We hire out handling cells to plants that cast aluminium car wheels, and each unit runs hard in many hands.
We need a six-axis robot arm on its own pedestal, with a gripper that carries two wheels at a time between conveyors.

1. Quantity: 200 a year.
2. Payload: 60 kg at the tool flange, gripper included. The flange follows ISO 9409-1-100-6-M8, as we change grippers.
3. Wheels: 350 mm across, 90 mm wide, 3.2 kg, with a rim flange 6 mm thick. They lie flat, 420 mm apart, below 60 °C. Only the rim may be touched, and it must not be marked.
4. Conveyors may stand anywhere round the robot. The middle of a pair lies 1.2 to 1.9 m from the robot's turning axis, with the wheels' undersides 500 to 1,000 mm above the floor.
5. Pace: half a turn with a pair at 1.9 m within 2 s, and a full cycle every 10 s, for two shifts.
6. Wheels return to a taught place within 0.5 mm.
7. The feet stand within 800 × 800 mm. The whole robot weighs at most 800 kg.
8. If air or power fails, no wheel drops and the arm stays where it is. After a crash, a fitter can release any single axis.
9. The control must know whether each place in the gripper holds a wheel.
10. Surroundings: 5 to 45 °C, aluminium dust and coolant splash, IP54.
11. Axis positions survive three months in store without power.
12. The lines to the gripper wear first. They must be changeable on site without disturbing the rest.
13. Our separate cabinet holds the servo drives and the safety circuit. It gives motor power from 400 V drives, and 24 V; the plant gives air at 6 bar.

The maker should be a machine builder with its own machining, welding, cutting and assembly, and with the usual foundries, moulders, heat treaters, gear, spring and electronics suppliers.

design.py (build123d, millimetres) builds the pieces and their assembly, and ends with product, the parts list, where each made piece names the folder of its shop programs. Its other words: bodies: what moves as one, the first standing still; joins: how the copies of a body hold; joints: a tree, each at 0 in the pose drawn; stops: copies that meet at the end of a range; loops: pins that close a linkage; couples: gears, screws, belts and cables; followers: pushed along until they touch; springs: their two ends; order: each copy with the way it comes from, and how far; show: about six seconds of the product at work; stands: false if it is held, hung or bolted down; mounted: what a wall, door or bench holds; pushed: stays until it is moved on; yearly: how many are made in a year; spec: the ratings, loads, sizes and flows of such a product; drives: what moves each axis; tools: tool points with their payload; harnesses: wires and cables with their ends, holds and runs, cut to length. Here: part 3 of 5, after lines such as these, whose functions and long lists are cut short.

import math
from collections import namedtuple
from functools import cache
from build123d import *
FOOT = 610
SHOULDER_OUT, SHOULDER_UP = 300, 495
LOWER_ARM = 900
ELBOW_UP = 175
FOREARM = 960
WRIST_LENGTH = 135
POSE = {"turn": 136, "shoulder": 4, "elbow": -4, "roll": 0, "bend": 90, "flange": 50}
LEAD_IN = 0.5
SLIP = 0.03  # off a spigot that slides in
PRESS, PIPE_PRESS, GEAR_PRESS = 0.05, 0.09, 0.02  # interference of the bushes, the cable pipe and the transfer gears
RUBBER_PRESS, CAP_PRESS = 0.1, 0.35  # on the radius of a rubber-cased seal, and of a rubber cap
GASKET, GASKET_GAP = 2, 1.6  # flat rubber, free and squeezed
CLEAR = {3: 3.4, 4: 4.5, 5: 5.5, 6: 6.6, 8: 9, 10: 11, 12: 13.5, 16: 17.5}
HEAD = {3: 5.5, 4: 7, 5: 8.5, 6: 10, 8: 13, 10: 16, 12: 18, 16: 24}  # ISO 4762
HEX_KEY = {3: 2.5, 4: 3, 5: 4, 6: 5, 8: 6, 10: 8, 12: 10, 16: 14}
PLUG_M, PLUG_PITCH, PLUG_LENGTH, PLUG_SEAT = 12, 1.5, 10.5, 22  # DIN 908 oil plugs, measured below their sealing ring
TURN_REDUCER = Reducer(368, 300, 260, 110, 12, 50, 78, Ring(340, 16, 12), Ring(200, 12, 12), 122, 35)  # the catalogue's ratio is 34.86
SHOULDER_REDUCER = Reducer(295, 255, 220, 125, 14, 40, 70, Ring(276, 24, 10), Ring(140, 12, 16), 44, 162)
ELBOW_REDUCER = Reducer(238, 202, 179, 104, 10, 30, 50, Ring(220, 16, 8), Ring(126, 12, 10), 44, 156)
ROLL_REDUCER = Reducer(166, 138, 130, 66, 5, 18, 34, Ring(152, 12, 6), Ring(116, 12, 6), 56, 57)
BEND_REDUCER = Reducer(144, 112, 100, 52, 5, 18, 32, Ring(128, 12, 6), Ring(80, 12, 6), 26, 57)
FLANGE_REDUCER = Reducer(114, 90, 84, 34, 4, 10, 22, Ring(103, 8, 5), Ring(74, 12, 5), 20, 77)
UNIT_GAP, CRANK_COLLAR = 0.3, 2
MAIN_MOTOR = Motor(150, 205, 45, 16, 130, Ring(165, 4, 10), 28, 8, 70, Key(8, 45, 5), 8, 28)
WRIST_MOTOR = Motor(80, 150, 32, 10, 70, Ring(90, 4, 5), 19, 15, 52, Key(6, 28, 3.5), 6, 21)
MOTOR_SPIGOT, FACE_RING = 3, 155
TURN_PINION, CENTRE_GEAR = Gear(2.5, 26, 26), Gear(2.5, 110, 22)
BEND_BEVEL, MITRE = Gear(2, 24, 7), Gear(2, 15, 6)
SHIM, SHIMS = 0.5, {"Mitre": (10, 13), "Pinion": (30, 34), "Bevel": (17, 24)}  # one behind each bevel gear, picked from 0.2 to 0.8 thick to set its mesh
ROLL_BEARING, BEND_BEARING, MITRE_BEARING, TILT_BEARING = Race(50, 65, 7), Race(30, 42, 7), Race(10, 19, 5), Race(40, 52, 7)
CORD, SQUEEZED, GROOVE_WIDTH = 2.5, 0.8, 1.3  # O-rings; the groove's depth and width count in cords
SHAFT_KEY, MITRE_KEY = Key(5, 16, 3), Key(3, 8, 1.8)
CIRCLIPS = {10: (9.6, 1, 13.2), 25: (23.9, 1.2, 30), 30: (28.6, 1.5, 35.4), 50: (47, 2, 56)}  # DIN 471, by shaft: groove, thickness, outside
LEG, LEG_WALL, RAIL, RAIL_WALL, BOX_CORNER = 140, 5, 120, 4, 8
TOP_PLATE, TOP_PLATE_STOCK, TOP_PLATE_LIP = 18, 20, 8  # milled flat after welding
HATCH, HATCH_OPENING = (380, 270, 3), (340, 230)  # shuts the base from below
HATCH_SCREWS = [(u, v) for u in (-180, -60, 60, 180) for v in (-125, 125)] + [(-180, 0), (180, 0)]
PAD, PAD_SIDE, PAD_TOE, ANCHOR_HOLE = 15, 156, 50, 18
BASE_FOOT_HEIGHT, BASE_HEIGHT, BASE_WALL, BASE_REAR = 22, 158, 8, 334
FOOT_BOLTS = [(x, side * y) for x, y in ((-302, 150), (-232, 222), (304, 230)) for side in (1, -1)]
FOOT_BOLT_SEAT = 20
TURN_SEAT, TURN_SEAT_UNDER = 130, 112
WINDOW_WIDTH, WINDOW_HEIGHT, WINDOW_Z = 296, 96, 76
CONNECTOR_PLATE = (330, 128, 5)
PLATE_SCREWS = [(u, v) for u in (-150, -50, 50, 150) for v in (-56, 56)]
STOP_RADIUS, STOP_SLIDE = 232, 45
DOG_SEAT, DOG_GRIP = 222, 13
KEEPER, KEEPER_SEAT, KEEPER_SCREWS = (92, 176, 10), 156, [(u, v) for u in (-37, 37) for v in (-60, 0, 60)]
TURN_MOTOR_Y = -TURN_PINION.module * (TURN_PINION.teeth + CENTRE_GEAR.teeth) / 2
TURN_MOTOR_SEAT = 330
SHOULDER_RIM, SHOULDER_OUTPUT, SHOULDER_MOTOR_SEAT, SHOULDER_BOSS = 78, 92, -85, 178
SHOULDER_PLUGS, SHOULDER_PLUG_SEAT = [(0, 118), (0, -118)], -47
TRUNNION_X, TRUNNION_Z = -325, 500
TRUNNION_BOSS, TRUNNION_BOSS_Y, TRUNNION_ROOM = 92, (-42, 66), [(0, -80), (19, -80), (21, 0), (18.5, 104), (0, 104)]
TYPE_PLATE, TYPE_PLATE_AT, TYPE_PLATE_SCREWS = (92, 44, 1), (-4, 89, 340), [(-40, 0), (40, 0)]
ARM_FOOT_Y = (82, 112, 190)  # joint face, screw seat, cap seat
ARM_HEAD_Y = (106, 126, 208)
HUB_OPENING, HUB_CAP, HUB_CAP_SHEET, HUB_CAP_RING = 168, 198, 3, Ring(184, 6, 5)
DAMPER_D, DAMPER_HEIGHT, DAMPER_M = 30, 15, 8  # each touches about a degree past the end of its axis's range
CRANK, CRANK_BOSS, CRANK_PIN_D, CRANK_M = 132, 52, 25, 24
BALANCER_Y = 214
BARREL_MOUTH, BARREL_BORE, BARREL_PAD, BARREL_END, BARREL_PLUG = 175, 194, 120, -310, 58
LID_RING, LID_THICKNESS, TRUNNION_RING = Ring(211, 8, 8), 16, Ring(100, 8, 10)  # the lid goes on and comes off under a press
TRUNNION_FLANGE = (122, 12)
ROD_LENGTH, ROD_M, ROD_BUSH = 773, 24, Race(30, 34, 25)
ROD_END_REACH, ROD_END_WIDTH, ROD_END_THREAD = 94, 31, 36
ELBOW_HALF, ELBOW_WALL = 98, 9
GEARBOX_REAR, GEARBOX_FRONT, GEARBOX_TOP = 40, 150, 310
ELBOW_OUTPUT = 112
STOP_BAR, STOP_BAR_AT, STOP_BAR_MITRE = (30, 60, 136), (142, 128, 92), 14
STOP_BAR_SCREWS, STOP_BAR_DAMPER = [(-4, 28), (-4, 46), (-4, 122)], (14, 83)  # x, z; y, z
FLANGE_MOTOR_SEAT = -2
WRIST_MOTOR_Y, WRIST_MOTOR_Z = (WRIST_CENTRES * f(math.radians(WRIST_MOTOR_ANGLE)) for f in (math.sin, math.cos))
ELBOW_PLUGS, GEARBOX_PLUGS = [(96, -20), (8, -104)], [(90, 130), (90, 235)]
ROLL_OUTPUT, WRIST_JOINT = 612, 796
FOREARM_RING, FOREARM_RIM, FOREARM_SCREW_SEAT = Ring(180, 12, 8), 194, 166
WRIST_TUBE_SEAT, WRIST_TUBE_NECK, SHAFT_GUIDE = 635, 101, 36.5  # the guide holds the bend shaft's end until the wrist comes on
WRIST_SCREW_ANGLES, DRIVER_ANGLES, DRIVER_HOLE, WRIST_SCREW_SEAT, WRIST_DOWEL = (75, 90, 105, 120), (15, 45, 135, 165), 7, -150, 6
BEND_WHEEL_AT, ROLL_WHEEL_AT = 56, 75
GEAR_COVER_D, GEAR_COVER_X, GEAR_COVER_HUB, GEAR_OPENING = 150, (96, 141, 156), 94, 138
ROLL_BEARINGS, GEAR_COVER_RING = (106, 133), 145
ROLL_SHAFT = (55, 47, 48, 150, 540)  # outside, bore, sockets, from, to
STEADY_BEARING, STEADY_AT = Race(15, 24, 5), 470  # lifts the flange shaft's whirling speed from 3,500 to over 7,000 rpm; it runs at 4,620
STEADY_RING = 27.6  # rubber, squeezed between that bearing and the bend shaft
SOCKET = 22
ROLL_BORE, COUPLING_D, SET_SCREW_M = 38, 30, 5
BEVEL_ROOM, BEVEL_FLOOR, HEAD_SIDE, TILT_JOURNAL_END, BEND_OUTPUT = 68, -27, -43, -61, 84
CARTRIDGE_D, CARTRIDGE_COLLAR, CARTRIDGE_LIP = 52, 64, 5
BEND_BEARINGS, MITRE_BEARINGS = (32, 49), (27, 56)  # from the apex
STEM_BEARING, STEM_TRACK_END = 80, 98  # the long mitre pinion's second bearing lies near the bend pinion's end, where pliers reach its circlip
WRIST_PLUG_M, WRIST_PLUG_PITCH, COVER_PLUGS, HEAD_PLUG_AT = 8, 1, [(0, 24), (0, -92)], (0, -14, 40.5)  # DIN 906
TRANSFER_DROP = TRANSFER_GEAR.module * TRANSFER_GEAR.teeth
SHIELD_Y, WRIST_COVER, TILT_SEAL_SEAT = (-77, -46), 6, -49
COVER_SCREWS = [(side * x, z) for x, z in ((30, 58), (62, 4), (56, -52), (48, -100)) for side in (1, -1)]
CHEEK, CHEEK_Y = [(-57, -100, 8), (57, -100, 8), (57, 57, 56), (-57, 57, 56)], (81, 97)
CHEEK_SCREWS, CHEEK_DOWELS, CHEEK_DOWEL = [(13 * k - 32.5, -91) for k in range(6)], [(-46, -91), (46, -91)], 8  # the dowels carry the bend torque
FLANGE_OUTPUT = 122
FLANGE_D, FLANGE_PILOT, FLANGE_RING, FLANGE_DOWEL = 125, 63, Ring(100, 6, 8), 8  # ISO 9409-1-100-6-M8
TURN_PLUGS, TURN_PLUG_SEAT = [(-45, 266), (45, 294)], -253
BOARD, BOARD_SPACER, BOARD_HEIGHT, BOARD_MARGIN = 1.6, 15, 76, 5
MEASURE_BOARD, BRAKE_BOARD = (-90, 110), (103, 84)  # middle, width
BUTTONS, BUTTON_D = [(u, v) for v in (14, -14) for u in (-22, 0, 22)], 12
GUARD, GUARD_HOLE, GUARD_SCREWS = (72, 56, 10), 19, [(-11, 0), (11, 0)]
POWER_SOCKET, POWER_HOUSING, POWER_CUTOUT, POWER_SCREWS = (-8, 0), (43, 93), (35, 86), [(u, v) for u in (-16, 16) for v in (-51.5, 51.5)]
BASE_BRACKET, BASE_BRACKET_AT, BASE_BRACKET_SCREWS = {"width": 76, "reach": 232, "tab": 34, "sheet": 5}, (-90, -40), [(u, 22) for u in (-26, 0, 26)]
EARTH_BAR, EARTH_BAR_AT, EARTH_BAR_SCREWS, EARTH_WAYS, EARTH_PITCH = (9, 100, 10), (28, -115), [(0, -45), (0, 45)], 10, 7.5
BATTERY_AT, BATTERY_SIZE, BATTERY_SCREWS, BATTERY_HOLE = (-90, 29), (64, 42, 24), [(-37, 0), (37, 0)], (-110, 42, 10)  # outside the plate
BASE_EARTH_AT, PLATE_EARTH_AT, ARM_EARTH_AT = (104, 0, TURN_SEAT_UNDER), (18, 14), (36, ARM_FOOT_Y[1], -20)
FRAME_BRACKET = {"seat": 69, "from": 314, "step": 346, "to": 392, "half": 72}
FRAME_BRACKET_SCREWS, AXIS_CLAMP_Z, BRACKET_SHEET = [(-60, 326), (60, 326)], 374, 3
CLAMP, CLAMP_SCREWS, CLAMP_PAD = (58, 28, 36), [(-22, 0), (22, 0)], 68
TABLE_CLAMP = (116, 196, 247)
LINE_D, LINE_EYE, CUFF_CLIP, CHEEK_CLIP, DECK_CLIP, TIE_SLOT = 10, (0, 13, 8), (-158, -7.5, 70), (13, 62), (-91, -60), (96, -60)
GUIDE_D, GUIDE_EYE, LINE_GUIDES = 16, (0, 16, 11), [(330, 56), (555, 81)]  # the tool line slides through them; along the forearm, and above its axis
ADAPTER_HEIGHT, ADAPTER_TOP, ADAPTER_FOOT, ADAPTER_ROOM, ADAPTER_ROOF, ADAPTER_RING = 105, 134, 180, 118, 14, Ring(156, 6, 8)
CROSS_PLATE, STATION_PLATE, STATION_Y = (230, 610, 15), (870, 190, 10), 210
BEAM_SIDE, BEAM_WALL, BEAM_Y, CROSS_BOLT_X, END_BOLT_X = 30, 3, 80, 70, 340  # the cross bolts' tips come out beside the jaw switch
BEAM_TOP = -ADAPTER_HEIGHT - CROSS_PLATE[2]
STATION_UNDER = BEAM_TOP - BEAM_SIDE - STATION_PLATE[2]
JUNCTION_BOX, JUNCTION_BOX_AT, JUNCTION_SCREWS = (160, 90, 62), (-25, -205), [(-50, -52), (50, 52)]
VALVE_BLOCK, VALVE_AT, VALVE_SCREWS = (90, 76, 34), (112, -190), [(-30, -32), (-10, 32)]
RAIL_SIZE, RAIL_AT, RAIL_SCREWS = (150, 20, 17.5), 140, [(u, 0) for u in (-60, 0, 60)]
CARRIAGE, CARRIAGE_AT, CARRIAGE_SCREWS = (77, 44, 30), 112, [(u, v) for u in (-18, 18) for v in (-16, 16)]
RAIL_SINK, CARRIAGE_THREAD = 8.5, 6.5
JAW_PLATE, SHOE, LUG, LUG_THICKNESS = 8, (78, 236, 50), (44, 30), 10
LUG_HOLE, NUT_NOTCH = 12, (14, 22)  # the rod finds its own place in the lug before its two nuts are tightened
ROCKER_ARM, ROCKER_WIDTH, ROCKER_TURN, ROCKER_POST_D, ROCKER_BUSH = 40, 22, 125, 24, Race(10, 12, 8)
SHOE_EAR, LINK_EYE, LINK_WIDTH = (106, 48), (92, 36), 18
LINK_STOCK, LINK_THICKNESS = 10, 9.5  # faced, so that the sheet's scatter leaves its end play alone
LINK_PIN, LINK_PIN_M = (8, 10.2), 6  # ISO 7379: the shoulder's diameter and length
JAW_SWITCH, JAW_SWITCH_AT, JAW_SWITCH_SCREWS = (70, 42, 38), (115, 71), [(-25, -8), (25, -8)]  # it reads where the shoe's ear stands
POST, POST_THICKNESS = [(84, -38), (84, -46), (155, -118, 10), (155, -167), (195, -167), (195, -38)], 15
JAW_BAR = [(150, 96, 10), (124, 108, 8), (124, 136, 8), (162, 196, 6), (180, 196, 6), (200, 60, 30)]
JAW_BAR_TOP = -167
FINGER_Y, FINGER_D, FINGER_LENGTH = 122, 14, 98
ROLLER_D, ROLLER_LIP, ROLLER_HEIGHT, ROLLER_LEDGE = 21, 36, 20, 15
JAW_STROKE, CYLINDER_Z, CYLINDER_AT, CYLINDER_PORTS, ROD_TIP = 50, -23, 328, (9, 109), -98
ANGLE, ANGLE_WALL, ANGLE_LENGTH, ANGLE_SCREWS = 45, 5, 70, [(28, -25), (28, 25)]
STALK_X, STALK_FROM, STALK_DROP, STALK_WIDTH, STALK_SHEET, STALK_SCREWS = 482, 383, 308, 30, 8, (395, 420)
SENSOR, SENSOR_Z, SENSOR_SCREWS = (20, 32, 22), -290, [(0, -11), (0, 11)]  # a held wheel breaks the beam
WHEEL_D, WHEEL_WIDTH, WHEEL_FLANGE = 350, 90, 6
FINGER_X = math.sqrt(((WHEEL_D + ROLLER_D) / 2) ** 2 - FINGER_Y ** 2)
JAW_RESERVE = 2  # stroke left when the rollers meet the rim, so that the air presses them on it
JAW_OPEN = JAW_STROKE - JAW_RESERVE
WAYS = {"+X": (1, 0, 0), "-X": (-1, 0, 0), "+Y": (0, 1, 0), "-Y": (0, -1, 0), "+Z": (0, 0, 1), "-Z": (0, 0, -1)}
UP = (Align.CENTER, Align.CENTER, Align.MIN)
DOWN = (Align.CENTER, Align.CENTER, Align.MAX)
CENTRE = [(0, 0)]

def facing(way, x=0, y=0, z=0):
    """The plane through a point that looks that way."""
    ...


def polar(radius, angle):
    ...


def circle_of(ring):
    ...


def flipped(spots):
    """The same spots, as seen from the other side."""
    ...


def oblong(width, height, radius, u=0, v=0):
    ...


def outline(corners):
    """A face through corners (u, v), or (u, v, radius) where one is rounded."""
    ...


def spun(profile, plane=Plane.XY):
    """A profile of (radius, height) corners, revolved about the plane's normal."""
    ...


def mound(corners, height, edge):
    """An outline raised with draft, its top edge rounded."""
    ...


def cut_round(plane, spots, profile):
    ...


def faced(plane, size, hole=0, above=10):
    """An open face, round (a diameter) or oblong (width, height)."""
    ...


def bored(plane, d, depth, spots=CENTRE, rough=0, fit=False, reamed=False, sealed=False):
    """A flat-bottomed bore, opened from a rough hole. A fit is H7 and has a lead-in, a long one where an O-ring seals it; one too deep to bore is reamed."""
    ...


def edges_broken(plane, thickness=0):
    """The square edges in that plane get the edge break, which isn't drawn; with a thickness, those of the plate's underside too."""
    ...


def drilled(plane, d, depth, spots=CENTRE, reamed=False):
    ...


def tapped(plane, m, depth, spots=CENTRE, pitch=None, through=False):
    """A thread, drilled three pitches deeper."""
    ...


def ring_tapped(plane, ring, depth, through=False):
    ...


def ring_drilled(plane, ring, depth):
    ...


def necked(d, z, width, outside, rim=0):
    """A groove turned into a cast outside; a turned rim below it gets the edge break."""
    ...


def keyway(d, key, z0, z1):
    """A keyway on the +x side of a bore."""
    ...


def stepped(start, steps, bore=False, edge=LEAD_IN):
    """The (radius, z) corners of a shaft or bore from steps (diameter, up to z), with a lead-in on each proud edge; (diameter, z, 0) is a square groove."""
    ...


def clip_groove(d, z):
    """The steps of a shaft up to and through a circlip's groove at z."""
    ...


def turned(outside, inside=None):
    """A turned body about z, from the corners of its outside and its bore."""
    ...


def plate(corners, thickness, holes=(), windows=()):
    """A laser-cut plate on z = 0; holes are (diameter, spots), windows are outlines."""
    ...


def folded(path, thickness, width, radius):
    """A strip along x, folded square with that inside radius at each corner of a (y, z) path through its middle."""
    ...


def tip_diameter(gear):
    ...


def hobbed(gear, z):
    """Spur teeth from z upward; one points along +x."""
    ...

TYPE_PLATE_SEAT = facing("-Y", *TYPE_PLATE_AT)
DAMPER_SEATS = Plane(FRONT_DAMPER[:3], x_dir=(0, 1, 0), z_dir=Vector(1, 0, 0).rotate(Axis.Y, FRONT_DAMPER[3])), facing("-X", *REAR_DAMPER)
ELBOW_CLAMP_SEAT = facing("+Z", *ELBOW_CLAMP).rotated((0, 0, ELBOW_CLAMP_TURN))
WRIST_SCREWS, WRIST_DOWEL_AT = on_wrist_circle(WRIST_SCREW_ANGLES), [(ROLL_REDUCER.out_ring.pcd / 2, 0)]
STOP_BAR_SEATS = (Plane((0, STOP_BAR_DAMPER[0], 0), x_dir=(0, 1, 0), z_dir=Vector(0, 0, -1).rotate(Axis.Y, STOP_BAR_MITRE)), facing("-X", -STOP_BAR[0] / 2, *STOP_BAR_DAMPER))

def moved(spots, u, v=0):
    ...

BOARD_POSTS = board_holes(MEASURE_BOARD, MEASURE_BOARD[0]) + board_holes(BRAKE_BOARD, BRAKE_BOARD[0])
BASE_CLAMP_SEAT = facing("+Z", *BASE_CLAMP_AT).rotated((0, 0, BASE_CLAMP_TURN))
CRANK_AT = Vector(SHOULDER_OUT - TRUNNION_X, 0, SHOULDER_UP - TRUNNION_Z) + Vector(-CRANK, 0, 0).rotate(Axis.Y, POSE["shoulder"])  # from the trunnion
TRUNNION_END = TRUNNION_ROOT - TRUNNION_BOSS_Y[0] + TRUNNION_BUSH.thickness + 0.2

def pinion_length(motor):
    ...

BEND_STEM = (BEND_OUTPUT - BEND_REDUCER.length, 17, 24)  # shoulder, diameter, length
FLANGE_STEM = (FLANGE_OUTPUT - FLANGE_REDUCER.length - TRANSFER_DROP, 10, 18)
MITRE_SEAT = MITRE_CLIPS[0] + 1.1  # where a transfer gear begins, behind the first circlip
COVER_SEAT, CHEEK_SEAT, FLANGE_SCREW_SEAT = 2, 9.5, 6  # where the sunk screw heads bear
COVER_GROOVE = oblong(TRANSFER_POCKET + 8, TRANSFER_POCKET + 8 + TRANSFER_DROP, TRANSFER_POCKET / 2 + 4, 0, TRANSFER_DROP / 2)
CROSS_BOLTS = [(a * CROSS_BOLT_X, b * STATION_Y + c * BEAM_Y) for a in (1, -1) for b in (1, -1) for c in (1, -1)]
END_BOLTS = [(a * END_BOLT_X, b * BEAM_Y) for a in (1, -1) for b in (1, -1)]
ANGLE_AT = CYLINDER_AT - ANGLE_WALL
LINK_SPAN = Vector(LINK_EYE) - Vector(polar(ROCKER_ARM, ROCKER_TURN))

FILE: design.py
def make_jaw_link():
    length, top = LINK_SPAN.length, facing("+Z", LINK_SPAN.length / 2, 0, LINK_THICKNESS)
    with BuildPart() as link:
        plate(oblong(length + LINK_WIDTH, LINK_WIDTH, LINK_WIDTH / 2, length / 2), LINK_STOCK)
        faced(top, (math.ceil(length + LINK_WIDTH + 2), LINK_WIDTH + 2), above=1)
        drilled(top, LINK_PIN[0], LINK_THICKNESS + 1, [(-length / 2, 0), (length / 2, 0)], reamed=True)
    return link.part


def make_rocker():
    top = facing("+Z", z=JAW_PLATE)
    with BuildPart() as rocker:
        plate(oblong(2 * ROCKER_ARM + ROCKER_WIDTH, ROCKER_WIDTH, ROCKER_WIDTH / 2), JAW_PLATE)
        drilled(top, ROCKER_BUSH.od, JAW_PLATE + 2, reamed=True)
        tapped(top, LINK_PIN_M, JAW_PLATE, [(-ROCKER_ARM, 0), (ROCKER_ARM, 0)], through=True)
    return rocker.part


ROCKER_CLIP = CARRIAGE[2] + JAW_PLATE + 0.1


def make_rocker_post():
    d = ROCKER_BUSH.bore - SLIP
    with BuildPart() as post:
        turned(stepped(0, [(ROCKER_POST_D, CARRIAGE[2] - 0.1), *clip_groove(d, ROCKER_CLIP), (d, ROCKER_CLIP + 4)]))
        tapped(facing("-Z"), 8, 12)
    return post.part


def make_jaw_lug():
    with BuildPart() as lug:
        plate(oblong(*LUG, 2), LUG_THICKNESS)
        drilled(facing("+Z", z=LUG_THICKNESS), LUG_HOLE, LUG_THICKNESS + 1)
    return lug.part


def make_jaw_post():
    with BuildPart() as post:
        plate(POST, POST_THICKNESS)
    return post.part


def make_jaw_bar():
    with BuildPart() as bar:
        plate(JAW_BAR + flipped(JAW_BAR)[::-1], JAW_PLATE, [(CLEAR[8], [(FINGER_X, FINGER_Y), (FINGER_X, -FINGER_Y)])])
        for side in (facing("+Z", FINGER_X, 0, JAW_PLATE), facing("-Z", FINGER_X)):
            edges_broken(side)
    return bar.part


def make_finger():
    with BuildPart() as finger:
        turned(stepped(0, [(28, 28), (FINGER_D, FINGER_LENGTH), *clip_groove(10, FINGER_LENGTH + ROLLER_HEIGHT), (10, FINGER_LENGTH + ROLLER_HEIGHT + 4)]))
        tapped(facing("-Z"), 8, 15)
    return finger.part


def make_roller():
    with BuildPart() as roller:
        turned(stepped(0, [(ROLLER_D, ROLLER_LEDGE), (ROLLER_LIP, ROLLER_HEIGHT)]), stepped(0, [(10.1, ROLLER_HEIGHT)], bore=True, edge=0.3))
    return roller.part


def make_cylinder_bracket():
    """Angle section; its corner lies along y, its legs point along +x and +z."""
    with BuildPart() as bracket:
        extrude(Plane.XZ * outline([(0, 0), (ANGLE, 0), (ANGLE, ANGLE_WALL), (ANGLE_WALL, ANGLE_WALL), (ANGLE_WALL, ANGLE), (0, ANGLE)]), ANGLE_LENGTH / 2, both=True)
        drilled(facing("-Z"), CLEAR[5], ANGLE_WALL + 1, ANGLE_SCREWS)
        drilled(facing("-X", z=-CYLINDER_Z), 22.5, ANGLE_WALL + 1)  # M22 nose of an ISO 6432 cylinder
    return bracket.part


def make_sensor_stalk():
    t = STALK_SHEET
    with BuildPart() as stalk:
        folded([(STALK_FROM, -t / 2), (STALK_X + t / 2, -t / 2), (STALK_X + t / 2, -STALK_DROP)], t, STALK_WIDTH, 2 * t)
        drilled(facing("+Z"), CLEAR[5], t, [(0, y) for y in STALK_SCREWS])
        tapped(facing("+Y", 0, STALK_X + t, SENSOR_Z), 3, t, SENSOR_SCREWS, through=True)
        for way, side in (("+X", 1), ("-X", -1)):
            edges_broken(facing(way, side * STALK_WIDTH / 2, STALK_X, -STALK_DROP / 2))
    return stalk.part


# ---------------------------------------------------------------- Bought units


def case_o_ring(unit):
    """Bore, cord and height of the O-ring on a reducer's spigot."""
    cord = CORD if unit.body > 100 else 1.5
    return unit.body - 2 * SQUEEZED * cord, cord, unit.seat + 5


ROLL_PORTS = [facing(way, 0, side * ROLL_REDUCER.od / 2, (ROLL_REDUCER.flange + ROLL_REDUCER.seat) / 2) for way, side in (("+Y", 1), ("-Y", -1))]  # to drain and fill


def reducer_case(unit):
    """Cycloidal reducer: z = 0 is the output face, +z the input's side. The pin ring lies between the two main bearings."""
    body, bore, lip, back = unit.body / 2, unit.out / 2 + UNIT_GAP, unit.input_d / 2 + UNIT_GAP, unit.length - 4
    pins, (first, second) = 0.9 * unit.out / 2 + UNIT_GAP, (0.5 * unit.length + UNIT_GAP, 0.7 * unit.length - UNIT_GAP)
    with BuildPart() as case:
        add(spun([(bore, unit.lip), (body, unit.lip), (body, unit.flange), (unit.od / 2, unit.flange, 1), (unit.od / 2, unit.seat, 1), (body, unit.seat), (body, unit.length - 1), (body - 1, unit.length),
                  (lip, unit.length), (lip, back), (bore, back), (bore, second), (pins, second), (pins, first), (bore, first)]))
        floor, cord, z = case_o_ring(unit)
        necked(floor, z - GROOVE_WIDTH * cord / 2, GROOVE_WIDTH * cord, unit.od)
        ring_drilled(facing("+Z", z=unit.seat), unit.case_ring, unit.seat - unit.flange)
        for port in ROLL_PORTS if unit is ROLL_REDUCER else ():
            tapped(port, WRIST_PLUG_M, unit.od / 2 - bore + 1, through=True)
    return case.part


def reducer_output(unit, through=0):
    out, lip, back, first, second = unit.out / 2, unit.input_d / 2 + UNIT_GAP, unit.length - 4 - UNIT_GAP, 0.5 * unit.length, 0.7 * unit.length
    with BuildPart() as carrier:
        add(spun([(through / 2, 0), (out - 1, 0), (out, 1), (out, first), (0.9 * out, first), (0.9 * out, second), (out, second), (out, back), (lip, back),
                  (lip, first), (lip + CRANK_COLLAR, first), (lip + CRANK_COLLAR, unit.lip), (through / 2, unit.lip)]))
        if unit is TURN_REDUCER:
            necked(FACE_RING, 0, SQUEEZED * CORD, FACE_RING + 2 * GROOVE_WIDTH * CORD)
        ring_tapped(facing("-Z"), unit.out_ring, 2.5 * unit.out_ring.m, through=True)
    return carrier.part


def input_shaft(unit, steps):
    """Its collar is held in the carrier both ways."""
    return stepped(unit.lip + UNIT_GAP, [(unit.input_d + 2 * CRANK_COLLAR, unit.length / 2 - UNIT_GAP), *steps])


def reducer_input(unit, end, bore, depth, key):
    with BuildPart() as shaft:
        turned(input_shaft(unit, [(unit.input_d, end)]))
        bored(facing("+Z", z=end), bore, depth, fit=True)
        keyway(bore, key, end - depth, end)
    return shaft.part


def make_centre_gear():
    unit, gear = TURN_REDUCER, CENTRE_GEAR
    low = TURN_MOTOR_SEAT - MAIN_MOTOR.shoulder - pinion_length(MAIN_MOTOR) + 2 - TURN_SEAT
    with BuildPart() as wheel:
        turned(input_shaft(unit, [(unit.input_d, low), (tip_diameter(gear), low + gear.width, 0)]), stepped(unit.lip + UNIT_GAP, [(unit.input_d - 12, low + gear.width)], bore=True))
        hobbed(gear, low)
    return wheel.part


def make_roll_input():
    unit, shoulder = ROLL_REDUCER, ROLL_OUTPUT - ROLL_SHAFT[4]
    with BuildPart() as shaft:
        turned(input_shaft(unit, [(unit.input_d, shoulder - 0.3), (ROLL_SHAFT[2] - SLIP, shoulder + SOCKET - 1)]), stepped(unit.lip + UNIT_GAP, [(ROLL_BORE, shoulder + SOCKET - 1)], bore=True))
        add(key_place(ROLL_SHAFT[2], shoulder + SOCKET / 2 - 1, SHAFT_KEY) * parallel_key(SHAFT_KEY))
    return shaft.part


def socket_mouths(motor):
    """Power and resolver sockets, side by side; both look toward the flange."""
    return [(side * 0.7 * motor.socket, motor.frame / 2 + motor.socket, motor.length - 1.6 * motor.socket) for side in (1, -1)]


@cache
def motor_stator(motor):
    """Servo motor with brake and resolver: z = 0 is the flange face, the shaft points to -z."""
    half, screw = motor.frame / 2, motor.ring.pcd / 2 / math.sqrt(2)
    notch, brake = screw - HEAD[motor.ring.m] / 2 - 2, 0.68 * motor.length
    quarter = [(half, notch, 3), (notch, notch, HEAD[motor.ring.m] / 2 + 2), (notch, half, 3)]
    section = [(*tuple(Vector(u, v).rotate(Axis.Z, turn))[:2], r) for turn in (0, 90, 180, 270) for u, v, r in quarter]
    with BuildPart() as stator:
        extrude(outline(oblong(motor.frame, motor.frame, half - screw)), motor.plate)
        extrude(outline(section), motor.length)
        chamfer(stator.faces().sort_by(Axis.Z)[-1].edges(), 2)
        with BuildSketch(Plane.XY.offset(brake)):  # seam of the brake housing
            Rectangle(motor.frame + 2, motor.frame + 2)
            Rectangle(motor.frame - 3, motor.frame - 3, mode=Mode.SUBTRACT)
        extrude(amount=2, mode=Mode.SUBTRACT)
        with BuildSketch(Plane.XY.offset(motor.plate + 10)):  # cooling grooves
            with PolarLocations(half, 4):
                with GridLocations(1, 0.6 * notch, 1, 3):
                    Rectangle(5, 0.25 * notch)
        extrude(amount=brake - motor.plate - 18, mode=Mode.SUBTRACT)
        add(spun([(0, -MOTOR_SPIGOT), (motor.pilot / 2 - LEAD_IN, -MOTOR_SPIGOT), (motor.pilot / 2, LEAD_IN - MOTOR_SPIGOT), (motor.pilot / 2, 0), (0, 0)]))
        add(spun([(0, motor.length), (0.76 * half, motor.length), (0.72 * half, motor.length + motor.cap, 8), (0, motor.length + motor.cap)]))
        for x, y, z in socket_mouths(motor):
            with Locations((x, half - 1, z + 0.5 * motor.socket)):
                Box(motor.socket - 2, 1.5 * motor.socket, motor.socket - 2, align=(Align.CENTER, Align.MIN, Align.MIN))
            with Locations((x, y, z)):
                Cylinder(motor.socket / 2 - 2, motor.socket, align=UP)
        add(spun(rotor_profile(motor, UNIT_GAP)), mode=Mode.SUBTRACT)
        ring_drilled(facing("+Z", z=motor.plate), motor.ring, motor.plate)
    return stator.part


def rotor_profile(motor, gap):
    """Shaft shoulder, magnet drum, brake disc and resolver rotor, or the room round them."""
    shaft, corners = motor.shaft / 2 + 3 + gap, []
    for radius, start, end in ((0.26, 0.18, 0.62), (0.28, 0.8, 0.84), (0.2, 1.02, 1.12)):
        r, z0, z1 = radius * motor.frame + gap, start * motor.length - gap, end * motor.length + gap
        corners += [(shaft, z0), (r, z0), (r, z1), (shaft, z1)]
    return [(0, -motor.shoulder), (shaft, -motor.shoulder), *corners[:-1], (0, corners[-1][1])]


@cache
def motor_rotor(motor):
    with BuildPart() as rotor:
        add(spun(rotor_profile(motor, 0)))
        turned(stepped(-motor.tip, [(motor.shaft, 0)]))
        add(key_place(motor.shaft, -(motor.tip + motor.shoulder) / 2, motor.key) * parallel_key(motor.key))
        tapped(facing("-Z", z=-motor.tip), motor.end_m, 20, through=True)
    return rotor.part


def key_place(d, z, key):
    return facing("+X", d / 2 - key.sunk, 0, z).location


@cache
def parallel_key(key):
    with BuildPart() as bar:
        extrude(outline(oblong(key.width, key.length, key.width / 2)), key.width)
    return bar.part


@cache
def sleeve(bore, outside, length):
    with BuildPart() as ring:
        Cylinder(outside / 2, length, align=UP)
        Hole(bore / 2)
    return ring.part


def shim(name):
    bore, outside = SHIMS[name]
    return sleeve(bore + 0.1, outside, SHIM)


def ball_track(race, play):
    return Pos(0, 0, race.width / 2) * Solid.make_torus((race.bore + race.od) / 4, 0.145 * (race.od - race.bore) + play)


def inner_ring(race, play=0):
    """The inner ring with its row of balls."""
    with BuildPart() as ring:
        add([sleeve(race.bore + play, race.bore + 0.36 * (race.od - race.bore), race.width), ball_track(race, 0)])
    return ring.part


def outer_ring(race):
    with BuildPart() as ring:
        turned(stepped(0, [(race.od, race.width)], edge=0.6), stepped(0, [(race.od - 0.44 * (race.od - race.bore), race.width, 0)], bore=True))
        add(ball_track(race, 0.03), mode=Mode.SUBTRACT)
    return ring.part


def make_steady_inner():
    # The glue gap that the h8 tube leaves is drawn on the ring
    return inner_ring(STEADY_BEARING, SLIP)


def make_steady_ring():
    """Stretched over the bearing, with a lip on each side; its bevels lead it into the tube."""
    seat, width, lip = STEADY_BEARING.od / 2 - RUBBER_PRESS, STEADY_BEARING.width, 2
    with BuildPart() as ring:
        add(spun([(seat - 0.5, -lip), (seat + 1, -lip), (STEADY_RING / 2, 0), (STEADY_RING / 2, width), (seat + 1, width + lip),
                  (seat - 0.5, width + lip), (seat - 0.5, width), (seat, width), (seat, 0), (seat - 0.5, 0)]))
    return ring.part


def circlip(d):
    groove, thickness, outside = CIRCLIPS[d]
    with BuildPart() as clip:
        add(sleeve(groove, outside, thickness))
        Box(outside, 0.15 * d, 3 * thickness, align=(Align.MAX, Align.CENTER, Align.CENTER), mode=Mode.SUBTRACT)
    return clip.part


def shaft_seal(race):
    """DIN 3760; the oil side is +z."""
    r, out, w, wall = race.bore / 2, race.od / 2 + RUBBER_PRESS, race.width, min(1.5, (race.od - race.bore) / 7)
    lip, back = r + wall + 1, min(2, w / 3)
    with BuildPart() as seal:
        add(spun([(r + wall, 0), (out, 0), (out, w), (out - wall, w), (out - wall, back), (lip, back), (lip, 0.95 * w), (r + wall, 0.95 * w), (r - 3 * RUBBER_PRESS, 0.7 * w)]))
    return seal.part


def o_ring(name):
    bore, cord = O_RINGS[name]
    with BuildPart() as ring:
        Torus((bore + cord) / 2, cord / 2)
    return ring.part


O_RINGS = {"Turn": case_o_ring(TURN_REDUCER)[:2], "Shoulder": case_o_ring(SHOULDER_REDUCER)[:2], "Elbow": case_o_ring(ELBOW_REDUCER)[:2], "Roll": case_o_ring(ROLL_REDUCER)[:2],
           "Bend": case_o_ring(BEND_REDUCER)[:2], "Flange": case_o_ring(FLANGE_REDUCER)[:2], "Base": (FACE_RING, CORD), "Gear cover": (GEAR_COVER_D - 2 * SQUEEZED * CORD, CORD),
           "Cartridge": (CARTRIDGE_D - 2 * SQUEEZED * CORD, CORD)}


def make_cover_o_ring():
    path = outline(flipped(COVER_GROOVE)).outer_wire()
    with BuildPart() as ring:
        with BuildSketch(Plane(path @ 0, z_dir=path % 0)):
            Circle(CORD / 2)
        sweep(path=path)
    return ring.part


def flanged_bush(size):
    with BuildPart() as bush:
        turned(stepped(-size.length, [(size.od + PRESS, 0), (size.flange, size.thickness)]), stepped(-size.length, [(size.bore, size.thickness)], bore=True))
    return bush.part


def hexagon(across, height, z=0, mode=Mode.ADD):
    extrude(Plane.XY.offset(z) * outline([polar(across / math.sqrt(3), 60 * k) for k in range(6)]), height, mode=mode)


@cache
def screw(standard, m, length):
    """ISO 4762 cap head or ISO 7380 button head."""
    button = standard == "ISO7380"
    radius, height = (0.88 * m, 0.55 * m) if button else (HEAD[m] / 2, m)
    head = [(radius, 0.12 * m), (0.5 * m, height)] if button else [(radius, 0.9 * m), (radius - 0.1 * m, height)]
    with BuildPart() as bolt:
        add(spun([(0, -length), (0.42 * m, -length), (m / 2, 0.08 * m - length), (m / 2, 0), (radius, 0), *head, (0, height)]))
        hexagon(HEX_KEY[m] - button, -0.55 * height, height, Mode.SUBTRACT)
    return bolt.part


@cache
def nut(m, across, height):
    with BuildPart() as ring:
        hexagon(across, height)
        Hole(m / 2)
    return ring.part


def dowel(d, length):
    with BuildPart() as pin:
        turned(stepped(0, [(d, length)]))
    return pin.part


def set_screw(m, length):
    """ISO 4026, or a DIN 906 plug."""
    with BuildPart() as screw:
        turned(stepped(-length, [(m, 0)]))
        hexagon(m / 2, m / 2, -m / 2, Mode.SUBTRACT)
    return screw.part


def make_link_pin():
    """ISO 7379; z = 0 is the end of its shoulder."""
    d, length = LINK_PIN
    with BuildPart() as pin:
        turned(stepped(-11, [(LINK_PIN_M, 0), (d - SLIP, length, 0), (13, length + 5.5)]))
        hexagon(4, -3.5, length + 5.5, Mode.SUBTRACT)
    return pin.part


def oil_plug(m):
    with BuildPart() as plug:
        turned(stepped(-PLUG_LENGTH, [(m, 0), (m + 5, 4)]))
        hexagon(m / 2, -6, 4, Mode.SUBTRACT)
    return plug.part


def sealing_cap(d, height, hole=0):
    with BuildPart() as cap:
        Cylinder(d / 2 + CAP_PRESS, height, align=DOWN)
        with Locations((0, 0, -1.5)):
            Cylinder(d / 2 - 1.5, height, align=DOWN, mode=Mode.SUBTRACT)
        if hole:
            Hole(hole / 2)
    return cap.part


def make_damper():
    with BuildPart() as damper:
        add(spun([(0, -10), (DAMPER_M / 2, -10), (DAMPER_M / 2, 0), (DAMPER_D / 2, 0), (DAMPER_D / 2, DAMPER_HEIGHT, 4), (0, DAMPER_HEIGHT)]))
    return damper.part


def make_rod_end():
    """DIN ISO 12240-4, series K, 25 bore; the eye lies along y, the shank points to -z."""
    with BuildPart() as end:
        Cylinder(30, 22, rotation=(90, 0, 0))
        add(spun([(0, -ROD_END_REACH), (17, -ROD_END_REACH), (17, -46), (10.5, -26), (0, -26)]))
        Sphere(21.5, mode=Mode.SUBTRACT)
        tapped(facing("-Z", z=-ROD_END_REACH), ROD_M, 42, through=True)
    return end.part


def make_rod_end_ball():
    with BuildPart() as ball:
        Sphere(21.45)
        Box(50, 50, ROD_END_WIDTH, mode=Mode.INTERSECT)
        Hole(CRANK_PIN_D / 2)
    return ball.part


def cable_clamp(bore):
    """Two halves with an elastic insert; the cable runs along y."""
    length, width, height = CLAMP
    with BuildPart() as clamp:
        extrude(outline(oblong(length, width, 5)), height)
        cut_round(facing("+Y", z=height / 2), CENTRE, [(0, -width / 2), *stepped(-width / 2, [(bore, width / 2)], bore=True, edge=2), (0, width / 2)])
        drilled(facing("+Z", z=height), CLEAR[6], height, CLAMP_SCREWS)
    return clamp.part


def line_clip(d, eye):
    """Lined P-clip; the line runs along x."""
    _, y, z = eye
    with BuildPart() as clip:
        extrude(outline(oblong(10, y + 5, 1, 0, (y - 5) / 2)), 2)
        add(facing("+X", -5, y, z).location * sleeve(d, d + 5, 10))
        Hole(CLEAR[4] / 2)
    return clip.part


def make_earth_bar():
    """The wires come in from -x."""
    with BuildPart() as bar:
        Box(*EARTH_BAR, align=UP)
        with GridLocations(1, EARTH_PITCH, 1, EARTH_WAYS):
            Cylinder(3, EARTH_BAR[2] + 4, align=UP)
        drilled(facing("+Z", z=EARTH_BAR[2]), CLEAR[4], EARTH_BAR[2], EARTH_BAR_SCREWS)
    return bar.part


def bulkhead(thread, across, nose, height, bore=0, tail=12):
    """A gland, socket or union that a nut holds in a panel; z = 0 is the panel's outer face."""
    with BuildPart() as body:
        turned(stepped(-tail, [(thread, 1), (nose, height)], edge=1))
        hexagon(across, 5)
        if bore:
            cut_round(Plane.XY, CENTRE, [(0, -tail), *stepped(-tail, [(bore, height)], bore=True, edge=1), (0, height)])
    return body.part


def make_brake_button():
    """Mounted from behind, so that it comes out with its board; z = 0 is the panel's outer face."""
    with BuildPart() as button:
        turned(stepped(-CONNECTOR_PLATE[2] - BOARD_SPACER, [(BUTTON_D + 3, -CONNECTOR_PLATE[2]), (BUTTON_D, 5), (9, 7)]))
    return button.part


def make_power_socket():
    with BuildPart() as socket:
        extrude(outline(oblong(POWER_HOUSING[0], POWER_HOUSING[1] + 20, 4)), 4)
        extrude(outline(oblong(*POWER_HOUSING, 4)), 26)
        extrude(outline(oblong(POWER_CUTOUT[0] - 1, POWER_CUTOUT[1] - 1, 3)), -16)
        drilled(facing("+Z", z=4), CLEAR[4], 4, POWER_SCREWS)
    return socket.part


HOOD_GLAND = Plane((0, -36, 28), x_dir=(1, 0, 0), z_dir=(0, -2, 1))


def make_power_plug():
    """The hood, with its gland slanting down; z = 0 is the socket's rim."""
    with BuildPart() as hood:
        add(mound(oblong(*POWER_HOUSING, 6), 56, 4))
        add(spun([(0, 0), (15, 0), (15, 26), (13, 26), (13, 38, 3), (0, 38)], HOOD_GLAND))
    return hood.part


def make_board_spacer():
    with BuildPart() as post:
        hexagon(5.5, BOARD_SPACER)
        Cylinder(1.5, 4, align=DOWN)
        tapped(facing("+Z", z=BOARD_SPACER), 3, 7, through=True)
    return post.part


def lugged_box(size, screws, m, lid=0):
    """A case on z = 0 with a foot 3 thick at each screw, and the seam of its lid."""
    length, width, height = size
    with BuildPart() as case:
        extrude(outline(oblong(length, width, 5)), height)
        fillet(case.faces().sort_by(Axis.Z)[-1].edges(), 2)
        with Locations(*screws):
            Box(3 * m, 3 * m, 3, align=UP)
        drilled(facing("+Z", z=3), CLEAR[m], 3, screws)
        if lid:
            with BuildSketch(Plane.XY.offset(height - lid)):
                Rectangle(length + 2, width + 2)
                RectangleRounded(length - 2, width - 2, 4, mode=Mode.SUBTRACT)
            extrude(amount=1, mode=Mode.SUBTRACT)
    return case.part


def make_valve_block():
    length, width, height = VALVE_BLOCK
    with BuildPart() as block:
        Box(length, width, 18, align=UP)
        with GridLocations(20, 1, 4, 1):
            Box(18, width - 26, height, align=UP)
        drilled(facing("+Z", z=18), CLEAR[5], 18, VALVE_SCREWS)
    return block.part


def rail_section(gap):
    _, width, height = RAIL_SIZE
    half = [(width / 2 + gap, 0), (width / 2 + gap, -7), (width / 2 - 2.5 + gap, -10), (width / 2 + gap, -13), (width / 2 + gap, -height - gap)]
    return facing("+X") * outline(half + [(-u, v) for u, v in half[::-1]])


def make_guide_rail():
    length, _, height = RAIL_SIZE
    with BuildPart() as rail:
        extrude(rail_section(0), length / 2, both=True)
        drilled(facing("-Z", z=-height), CLEAR[5], height, RAIL_SCREWS)
        bored(facing("-Z", z=-height), 9.5, RAIL_SINK, RAIL_SCREWS)
    return rail.part


def make_guide_carriage():
    length, width, height = CARRIAGE
    with BuildPart() as carriage:
        with Locations((0, 0, -4.5)):
            Box(length, width, height - 4.5, align=DOWN)
        extrude(rail_section(0.05), length, both=True, mode=Mode.SUBTRACT)
        tapped(facing("-Z", z=-height), 5, CARRIAGE_THREAD, CARRIAGE_SCREWS)
    return carriage.part


def make_cylinder_barrel():
    """ISO 6432, 25 bore; z = 0 is the shoulder behind its nose, the rod points to -z."""
    with BuildPart() as barrel:
        turned(stepped(-22, [(22, 0), (30, 18), (27, 100), (30, 118)]))
        add(spun([(0, -23), (5.05, -23), (5.05, 24 - JAW_RESERVE), (12.5, 24 - JAW_RESERVE), (12.5, 40 + JAW_OPEN), (0, 40 + JAW_OPEN)]), mode=Mode.SUBTRACT)
        add([spun([(0, 13), (5, 13), (5, 28), (0, 28)], facing("+X", z=z)) for z in CYLINDER_PORTS])
    return barrel.part


def make_cylinder_rod():
    with BuildPart() as rod:
        turned(stepped(ROD_TIP, [(10, 24), (24.9, 40)]))
    return rod.part


def make_sensor():
    width, height, depth = SENSOR
    with BuildPart() as sensor:
        extrude(outline(oblong(width, height, 2)), depth)
        Cylinder(5, depth + 1, align=UP)
        drilled(facing("+Z", z=depth), CLEAR[3], depth, SENSOR_SCREWS)
    return sensor.part


def make_jaw_switch():
    with BuildPart() as switch:
        extrude(outline(oblong(*JAW_SWITCH[:2], 3)), -JAW_SWITCH[2])
        drilled(facing("+Z"), CLEAR[4], JAW_SWITCH[2], JAW_SWITCH_SCREWS)
    return switch.part


def make_wheel():
    """The workpiece; z = 0 is the underside of its upper rim flange."""
    r, top, low = WHEEL_D / 2, WHEEL_FLANGE, WHEEL_FLANGE - WHEEL_WIDTH
    with BuildPart() as wheel:
        add(spun([(r - 16, top, 2), (r, top, 2), (r, 0), (r - 12, 0), (r - 13, -16, 4), (r - 24, -24, 4), (r - 24, low + 30, 4), (r - 13, low + 22, 4), (r - 12, low + top), (r, low + top), (r, low, 2),
                  (r - 16, low, 2), (r - 18, low + 19, 4), (r - 29, low + 27, 4), (r - 29, -21, 4), (r - 18, -13, 4)]))
        with Locations((0, 0, (top + low) / 2)):
            Cylinder(45, 60)
            with PolarLocations((r + 14) / 2, 5):
                Box(r - 68, 20, 18)
            Hole(30)
    return wheel.part


# ---------------------------------------------------------------- Where the links and units stand


def on(link, way, x=0, y=0, z=0):
    return link * facing(way, x, y, z).location


def up(z, turn=0):
    return Pos(0, 0, z) * Rot(0, 0, turn)


def spread(place, spots):
    return [place * Pos(u, v) for u, v, *_ in spots]


OVER = Rot(180, 0, 0)
FLOOR = Location()
BASE = up(FOOT)
FRAME = BASE * up(0, POSE["turn"] - 180)
LOWER = FRAME * Pos(SHOULDER_OUT, 0, SHOULDER_UP) * Rot(0, POSE["shoulder"], 0)
ELBOW = LOWER * up(LOWER_ARM) * Rot(0, POSE["elbow"], 0)
FORE = on(ELBOW, "+X", z=ELBOW_UP)
WRIST = ELBOW * Pos(FOREARM, 0, ELBOW_UP) * Rot(POSE["roll"], 0, 0)
TILT = WRIST * Rot(0, POSE["bend"] - 90, 0)
TOOL = TILT * up(-WRIST_LENGTH, POSE["flange"])
TUBE = on(WRIST, "+X", -FOREARM)

CASES = {"Turn": on(FRAME, "+Z", z=TURN_SEAT), "Shoulder": on(FRAME, "-Y", SHOULDER_OUT, SHOULDER_OUTPUT, SHOULDER_UP), "Elbow": on(ELBOW, "-Y", y=ELBOW_OUTPUT),
         "Roll": FORE * up(ROLL_OUTPUT) * OVER, "Bend": on(WRIST, "-Y", y=BEND_OUTPUT), "Flange": TILT * up(-FLANGE_OUTPUT)}
OUTPUTS = {"Turn": BASE * up(TURN_SEAT), "Shoulder": on(LOWER, "-Y", y=SHOULDER_OUTPUT), "Elbow": on(LOWER, "-Y", 0, ELBOW_OUTPUT, LOWER_ARM),
           "Roll": TUBE * up(ROLL_OUTPUT) * OVER, "Bend": on(TILT, "-Y", y=BEND_OUTPUT), "Flange": TOOL * up(WRIST_LENGTH - FLANGE_OUTPUT)}
REDUCERS = dict(zip(CASES, (TURN_REDUCER, SHOULDER_REDUCER, ELBOW_REDUCER, ROLL_REDUCER, BEND_REDUCER, FLANGE_REDUCER)))
MOTORS = {"Turn": on(FRAME, "+Z", 0, TURN_MOTOR_Y, TURN_MOTOR_SEAT), "Shoulder": on(FRAME, "-Y", SHOULDER_OUT, SHOULDER_MOTOR_SEAT, SHOULDER_UP), "Elbow": on(ELBOW, "-Y", y=-ELBOW_HALF),
          "Roll": on(ELBOW, "-X", GEARBOX_REAR, -WRIST_MOTOR_Y, ELBOW_UP + WRIST_MOTOR_Z), "Bend": on(ELBOW, "-X", GEARBOX_REAR, WRIST_MOTOR_Y, ELBOW_UP + WRIST_MOTOR_Z),
          "Flange": on(ELBOW, "-X", FLANGE_MOTOR_SEAT, 0, ELBOW_UP)}
STATORS = {name: MOTORS[name] * up(0, turn) for name, turn in zip(MOTORS, (-90, 90, 0, 180, 180, 90))}  # turned to bring their sockets to the harness

BALANCER = FRAME * Pos(TRUNNION_X, BALANCER_Y, TRUNNION_Z) * Rot(0, math.degrees(math.atan2(CRANK_AT.X, CRANK_AT.Z)), 0)
ROD = BALANCER * up(CRANK_AT.length)
TRUNNION = on(BALANCER, "-Y", y=-BARREL_PAD)
CRANK_PIN = on(LOWER, "+Y", -CRANK, ARM_FOOT_Y[2])
HUB_CAPS = [on(LOWER, "+Y", y=ARM_FOOT_Y[2]), on(LOWER, "+Y", 0, ARM_HEAD_Y[2], LOWER_ARM)]
BAR = ELBOW * Pos(*STOP_BAR_AT)
DAMPERS = [LOWER * seat.location for seat in DAMPER_SEATS] + [BAR * seat.location for seat in STOP_BAR_SEATS]
LABEL = LOWER * TYPE_PLATE_SEAT.location
STOP, DOG = BASE * Pos(STOP_RADIUS, 0, KEEPER_SEAT), on(FRAME, "-Z", STOP_RADIUS, 0, DOG_SEAT)
TRUNNION_ENDS = [on(FRAME, way, TRUNNION_X, y, TRUNNION_Z) for way, y in zip(("-Y", "+Y"), TRUNNION_BOSS_Y)]

NECK = on(WRIST, "-X")
BEND_INPUT = on(WRIST, "+Y") * up(0, 180 / BEND_BEVEL.teeth)
MITRES = [on(WRIST, "-Y") * up(0, 180), on(TILT, "-Y", z=-TRANSFER_DROP)]
FLANGE_INPUT = on(TILT, "-Z", z=-TRANSFER_DROP) * up(0, 180)
ROLL_RACES = [FORE * up(z) for z in ROLL_BEARINGS]
BEND_RACES = [FORE * up(ROLL_WHEEL_AT + k * BEND_BEARING.width) for k in (0, 1)] + [NECK * up(z) for z in BEND_BEARINGS]
MITRE_RACES = [NECK * up(MITRE_BEARINGS[0]), NECK * up(STEM_BEARING)] + [place * up(z) for place in MITRES for z in MITRE_BEARINGS]
BEND_CLIP_SHIM, MITRE_CLIP_SHIMS = BEND_RACES[3] * up(BEND_BEARING.width), [race * up(MITRE_BEARING.width) for race in MITRE_RACES[1::2]]
TILT_RACE = on(WRIST, "+Y", y=TILT_JOURNAL_END)
SHAFT_KEYS = [FORE * key_place(ROLL_SHAFT[2], ROLL_SHAFT[3] + SOCKET / 2 - 1, SHAFT_KEY), BEND_INPUT * key_place(BEND_STEM[1], BEND_STEM[0] + BEND_STEM[2] / 2, SHAFT_KEY)]
MITRE_KEYS = [place * key_place(MITRE_BEARING.bore, z, MITRE_KEY) for place, z in (*[(m, MITRE_SEAT + 5) for m in MITRES], (FLANGE_INPUT, FLANGE_STEM[0] + FLANGE_STEM[2] / 2))]
OIL_PLUGS = [*spread(on(FRAME, "-Y", y=TURN_PLUG_SEAT), TURN_PLUGS), *spread(on(FRAME, "-Y", SHOULDER_OUT, SHOULDER_PLUG_SEAT, SHOULDER_UP), SHOULDER_PLUGS), *spread(MOTORS["Elbow"], ELBOW_PLUGS + GEARBOX_PLUGS)]
WRIST_PLUGS = [*spread(on(TILT, "-Y", y=SHIELD_Y[0] - WRIST_COVER), COVER_PLUGS), WRIST * Pos(*HEAD_PLUG_AT), *[CASES["Roll"] * port.location for port in ROLL_PORTS]]

UNDERSIDE = on(FLOOR, "-Z", z=FOOT - TOP_PLATE - GASKET_GAP)

PLATE = on(BASE, "+X", BASE_REAR + GASKET_GAP, 0, WINDOW_Z)
SQUEEZE = up(-(GASKET + GASKET_GAP) / 2)  # from a cover to its gasket
PANEL = PLATE * up(CONNECTOR_PLATE[2])
HOOD = PANEL * Pos(*POWER_SOCKET, 26)
BUTTON_SPOTS = moved(BUTTONS, BRAKE_BOARD[0])
TRAY = PLATE * Pos(*BASE_BRACKET_AT) * Plane((0, 0, 0), x_dir=WAYS["-X"], z_dir=WAYS["+Y"]).location
EARTH_STUDS = [on(BASE, "-Z", *BASE_EARTH_AT), on(LOWER, "+Y", *ARM_EARTH_AT), PLATE * Pos(*PLATE_EARTH_AT) * OVER]
TRUNK_CLAMPS = [TRAY * BASE_CLAMP_SEAT.location, on(FRAME, "-Y", 0, CLAMP[2] / 2, AXIS_CLAMP_Z)]
ARM_CLAMPS = [FRAME * Pos(*TABLE_CLAMP), ELBOW * ELBOW_CLAMP_SEAT.location]

CROSS_TOP = TOOL * up(-ADAPTER_HEIGHT)
LINE_CLIPS = [WRIST * Pos(*CUFF_CLIP), CROSS_TOP * Pos(*DECK_CLIP) * up(0, 90), on(TILT, "+Y", y=CHEEK_Y[1]) * Pos(*CHEEK_CLIP) * up(0, 90)]
GUIDES = [on(FORE, "+Y", 0, height, z) * up(0, 90) for z, height in LINE_GUIDES]
STATIONS = [TOOL * up(STATION_UNDER, turn) * Pos(0, -STATION_Y) for turn in (0, 180)]
JAWS = [station * up(0, turn) for station in STATIONS for turn in (0, 180)]
SHOE_UNDER = -CARRIAGE[2] - JAW_PLATE
ROCKERS = [station * up(SHOE_UNDER, ROCKER_TURN) for station in STATIONS]
LINKS = [jaw * Pos(*polar(ROCKER_ARM, ROCKER_TURN)) * up(SHOE_UNDER, math.degrees(math.atan2(LINK_SPAN.Y, LINK_SPAN.X))) * OVER for jaw in JAWS]
LINK_ENDS = [link * Pos(LINK_SPAN.length, 0) for link in LINKS]
SWITCHES = [jaw * Pos(*JAW_SWITCH_AT) for jaw in JAWS[1::2]]
CYLINDERS = [on(jaw, "+X", CYLINDER_AT, 0, CYLINDER_Z) * up(0, 180 * (k % 2)) for k, jaw in enumerate(JAWS)]  # ports toward the other station
FINGERS = [on(jaw, "-Z", FINGER_X, side * FINGER_Y, JAW_BAR_TOP - JAW_PLATE) for jaw in JAWS for side in (1, -1)]
STALKS = [station * Pos(0, -BEAM_Y) * up(0, turn) for station in STATIONS for turn in (-90, 90)]
SENSORS = [on(stalk, "-Y", 0, STALK_X, SENSOR_Z) for stalk in STALKS]
CORNERS = [(a, b) for a in (-1, 1) for b in (-1, 1)]
RAIL_HEIGHTS = (PAD + RAIL / 2, FOOT - TOP_PLATE - RAIL / 2)

CAP, BUTTON = "ISO4762", "ISO7380"
CASE_SCREW_LENGTHS = dict(zip(CASES, (45, 45, 35, 30, 25, 20)))
OUTPUT_GRIPS = {"Turn": (TURN_SEAT - TURN_SEAT_UNDER, 40), "Shoulder": (ARM_FOOT_Y[1] - SHOULDER_OUTPUT, 45), "Elbow": (ARM_HEAD_Y[1] - ELBOW_OUTPUT, 30),  # under the head, length
                "Roll": (WRIST_TUBE_SEAT - ROLL_OUTPUT, 35), "Bend": (CHEEK_Y[0] + CHEEK_SEAT - BEND_OUTPUT, 16), "Flange": (WRIST_LENGTH - FLANGE_OUTPUT - FLANGE_SCREW_SEAT, 16)}
# Cap screws are class 12.9, button heads 10.9. All are set with medium threadlocker, which also seals the holes that open into an oil room.
SCREWS = {  # standard, thread, length, places
    **{f"{n} case screw": (CAP, u.case_ring.m, CASE_SCREW_LENGTHS[n], spread(CASES[n] * up(u.flange) * OVER, circle_of(u.case_ring))) for n, u in REDUCERS.items()},
    **{f"{n} output screw": (CAP, u.out_ring.m, OUTPUT_GRIPS[n][1], spread(OUTPUTS[n] * OVER * up(OUTPUT_GRIPS[n][0]), circle_of(u.out_ring))) for n, u in REDUCERS.items()},
    "Foot bolt": (CAP, 16, 40, spread(BASE * up(FOOT_BOLT_SEAT + 3), FOOT_BOLTS)),
    "Main motor screw": (CAP, 10, 30, [p for n in ("Turn", "Shoulder", "Elbow") for p in spread(MOTORS[n] * up(MAIN_MOTOR.plate), circle_of(MAIN_MOTOR.ring))]),
    "Wrist motor screw": (CAP, 5, 20, [p for n in ("Roll", "Bend", "Flange") for p in spread(MOTORS[n] * up(WRIST_MOTOR.plate), circle_of(WRIST_MOTOR.ring))]),
    "Turn pinion screw": (BUTTON, 8, 20, [MOTORS["Turn"] * OVER * up(MAIN_MOTOR.shoulder + pinion_length(MAIN_MOTOR) + 4)]),
    "Wrist pinion screw": (BUTTON, 6, 16, [MOTORS[n] * OVER * up(WRIST_MOTOR.shoulder + pinion_length(WRIST_MOTOR) + 3) for n in ("Roll", "Bend")]),
    "Forearm screw": (CAP, 8, 30, spread(FORE * up(FOREARM_SCREW_SEAT), circle_of(FOREARM_RING))),
    "Wrist screw": (CAP, 8, 30, spread(on(WRIST, "+X", WRIST_SCREW_SEAT), WRIST_SCREWS)),
    "Cheek screw": (CAP, 6, 20, spread(on(TILT, "+Y", y=CHEEK_Y[0] + CHEEK_SEAT), flipped(CHEEK_SCREWS))),
    "Cover screw": (CAP, 4, 10, spread(on(TILT, "-Y", y=SHIELD_Y[0] - COVER_SEAT), COVER_SCREWS)),
    "Hub cap screw": (BUTTON, 5, 12, [p for cap in HUB_CAPS for p in spread(cap * up(HUB_CAP_SHEET), circle_of(HUB_CAP_RING))]),
    "Lid screw": (CAP, 8, 30, spread(BALANCER * up(BARREL_MOUTH + LID_THICKNESS), circle_of(LID_RING))),
    "Trunnion screw": (CAP, 10, 25, spread(TRUNNION * up(TRUNNION_FLANGE[1]), circle_of(TRUNNION_RING))),
    "Trunnion cap screw": (CAP, 12, 25, [TRUNNION * up(TRUNNION_END + 8)]),
    "Keeper screw": (CAP, 8, 20, spread(STOP * up(KEEPER[2]), KEEPER_SCREWS)),
    "Dog screw": (CAP, 16, 35, [DOG * up(DOG_GRIP)]),
    "Stop bar screw": (CAP, 10, 80, spread(on(BAR, "+Y", y=STOP_BAR[1] / 2), flipped(STOP_BAR_SCREWS))),
    "Type plate screw": (BUTTON, 4, 8, spread(LABEL * up(TYPE_PLATE[2]), TYPE_PLATE_SCREWS)),
    "Hatch screw": (BUTTON, 5, 16, spread(UNDERSIDE * up(HATCH[2]), HATCH_SCREWS)),
    "Plate screw": (BUTTON, 5, 16, spread(PANEL, PLATE_SCREWS)),
    "Tray screw": (BUTTON, 5, 10, spread(PANEL, moved(BASE_BRACKET_SCREWS, *BASE_BRACKET_AT))),
    "Socket screw": (CAP, 4, 8, spread(PANEL * up(4), moved(POWER_SCREWS, *POWER_SOCKET))),
    "Guard screw": (CAP, 4, 14, spread(PANEL * up(GUARD[2]), moved(GUARD_SCREWS, BRAKE_BOARD[0]))),
    "Board screw": (CAP, 3, 6, [p * OVER for p in spread(PLATE * up(-BOARD_SPACER - BOARD), BOARD_POSTS)]),
    "Clip screw": (CAP, 4, 8, [clip * up(2) for clip in LINE_CLIPS + GUIDES]),
    "Earth screw": (CAP, 5, 8, [stud * up(1) for stud in EARTH_STUDS]),
    "Earth bar screw": (CAP, 4, 16, spread(TRAY * Pos(*EARTH_BAR_AT, EARTH_BAR[2]), EARTH_BAR_SCREWS)),
    "Battery screw": (CAP, 4, 8, spread(PANEL * up(3), moved(BATTERY_SCREWS, *BATTERY_AT))),
    "Bracket screw": (CAP, 6, 12, spread(on(FRAME, "+Y", y=FRAME_BRACKET["seat"] + BRACKET_SHEET), flipped(FRAME_BRACKET_SCREWS))),
    "Tray clamp screw": (CAP, 6, 40, spread(TRUNK_CLAMPS[0] * up(CLAMP[2]), CLAMP_SCREWS)),
    "Clamp screw": (CAP, 6, 45, [p for clamp in TRUNK_CLAMPS[1:] + ARM_CLAMPS for p in spread(clamp * up(CLAMP[2]), CLAMP_SCREWS)]),
    "Tool screw": (CAP, 8, 25, spread(on(TOOL, "-Z", z=-ADAPTER_ROOF), circle_of(FLANGE_RING))),
    "Adapter screw": (CAP, 8, 30, spread(on(TOOL, "-Z", z=BEAM_TOP), circle_of(ADAPTER_RING))),
    "Cross bolt": (CAP, 8, 55, spread(CROSS_TOP, CROSS_BOLTS)),
    "End bolt": (CAP, 8, 40, [p for station in STATIONS for p in spread(station * up(BEAM_TOP - STATION_UNDER), END_BOLTS)]),
    "Box screw": (CAP, 5, 14, spread(CROSS_TOP * up(3), moved(JUNCTION_SCREWS, *JUNCTION_BOX_AT))),
    "Valve screw": (CAP, 5, 30, spread(CROSS_TOP * up(18), moved(VALVE_SCREWS, *VALVE_AT))),
    "Rail screw": (CAP, 5, 16, [p for jaw in JAWS for p in spread(on(jaw, "-Z", RAIL_AT, 0, RAIL_SINK - RAIL_SIZE[2]), RAIL_SCREWS)]),
    "Shoe screw": (CAP, 5, 14, [p for jaw in JAWS for p in spread(on(jaw, "-Z", CARRIAGE_AT, 0, SHOE_UNDER), CARRIAGE_SCREWS)]),
    "Angle screw": (CAP, 5, 14, [p for jaw in JAWS for p in spread(on(jaw, "-Z", ANGLE_AT, 0, -ANGLE_WALL), ANGLE_SCREWS)]),
    "Finger screw": (CAP, 8, 20, [finger * OVER * up(JAW_PLATE) for finger in FINGERS]),
    "Stalk screw": (CAP, 5, 16, [on(stalk, "-Z", 0, y, -STALK_SHEET) for stalk in STALKS for y in STALK_SCREWS]),
    "Sensor screw": (CAP, 3, 25, [p for sensor in SENSORS for p in spread(sensor * up(SENSOR[2]), SENSOR_SCREWS)]),
    "Post screw": (CAP, 8, 20, [station * up(STATION_PLATE[2]) for station in STATIONS]),
    "Switch screw": (CAP, 4, 45, [p * OVER for switch in SWITCHES for p in spread(switch * up(-JAW_SWITCH[2]), JAW_SWITCH_SCREWS)]),
}


def at_each(places, piece):
    return [place * piece for place in places]


def screws(name):
    *size, places = SCREWS[name]
    return at_each(places, screw(*size))


def point(place, x=0, y=0, z=0):
    return [round(v, 4) for v in (place * Pos(x, y, z)).position]


def toward(place, x=0, y=0, z=1):
    return [round(v, 7) for v in ((place * Pos(x, y, z)).position - place.position).normalized()]


# ---------------------------------------------------------------- Wiring
# The cabinet, with the six servo drives, the supplies and the stop circuit, stands apart and is left out.
# Rails: motor phases, 400 V from the drives, 13, 22 and 12 A on axes 1 to 3, 2.7 A on axes 4 to 6, 2.5 times that at peak: power socket, arm harness, each motor's power plug.
#        RELEASE, 24 V 3.9 A from the cabinet's brake contactor, and +24V_BRAKE for the buttons: power socket, brake board, each motor's power plug.
#        +24V, 0.1 A: signal socket, measurement board, which makes 15, 5 and 3.3 V; with the cabinet off the 3.6 V battery pulses the resolvers and keeps the turn counts.
#        +24V_TOOL, 0.5 A, with the fieldbus: tool socket, arm harness, a plug pair on the elbow, tool line, junction box, which feeds four sensor heads,
#        two jaw switches and four valves. Air at 6 bar goes the same way.
# Each resolver reaches the measurement board by a screened cable of its own, whose screen goes to the motor's plug and through the board's spacers to the earthed plate.
# The six thermistors lie in series in these cables, out to the signal socket.
# The power socket's leading earth feeds the earth bar, and that the plate, the base, the lower arm and each motor; frame and elbow housing are earthed through their motors.
# Beyond the elbow there is only 24 V. The trunk is clamped with axis 1 at zero; its strands lie loose in their sleeve, and share the twist over a metre.
# Emergency stop, gate and enabling switch open two contactors in the cabinet, which cut the drives and RELEASE, so that all brakes close.

LINK_NETS = ["+24V", "GND", "LINE_A", "LINE_B", "PTC0", "PTC6"]
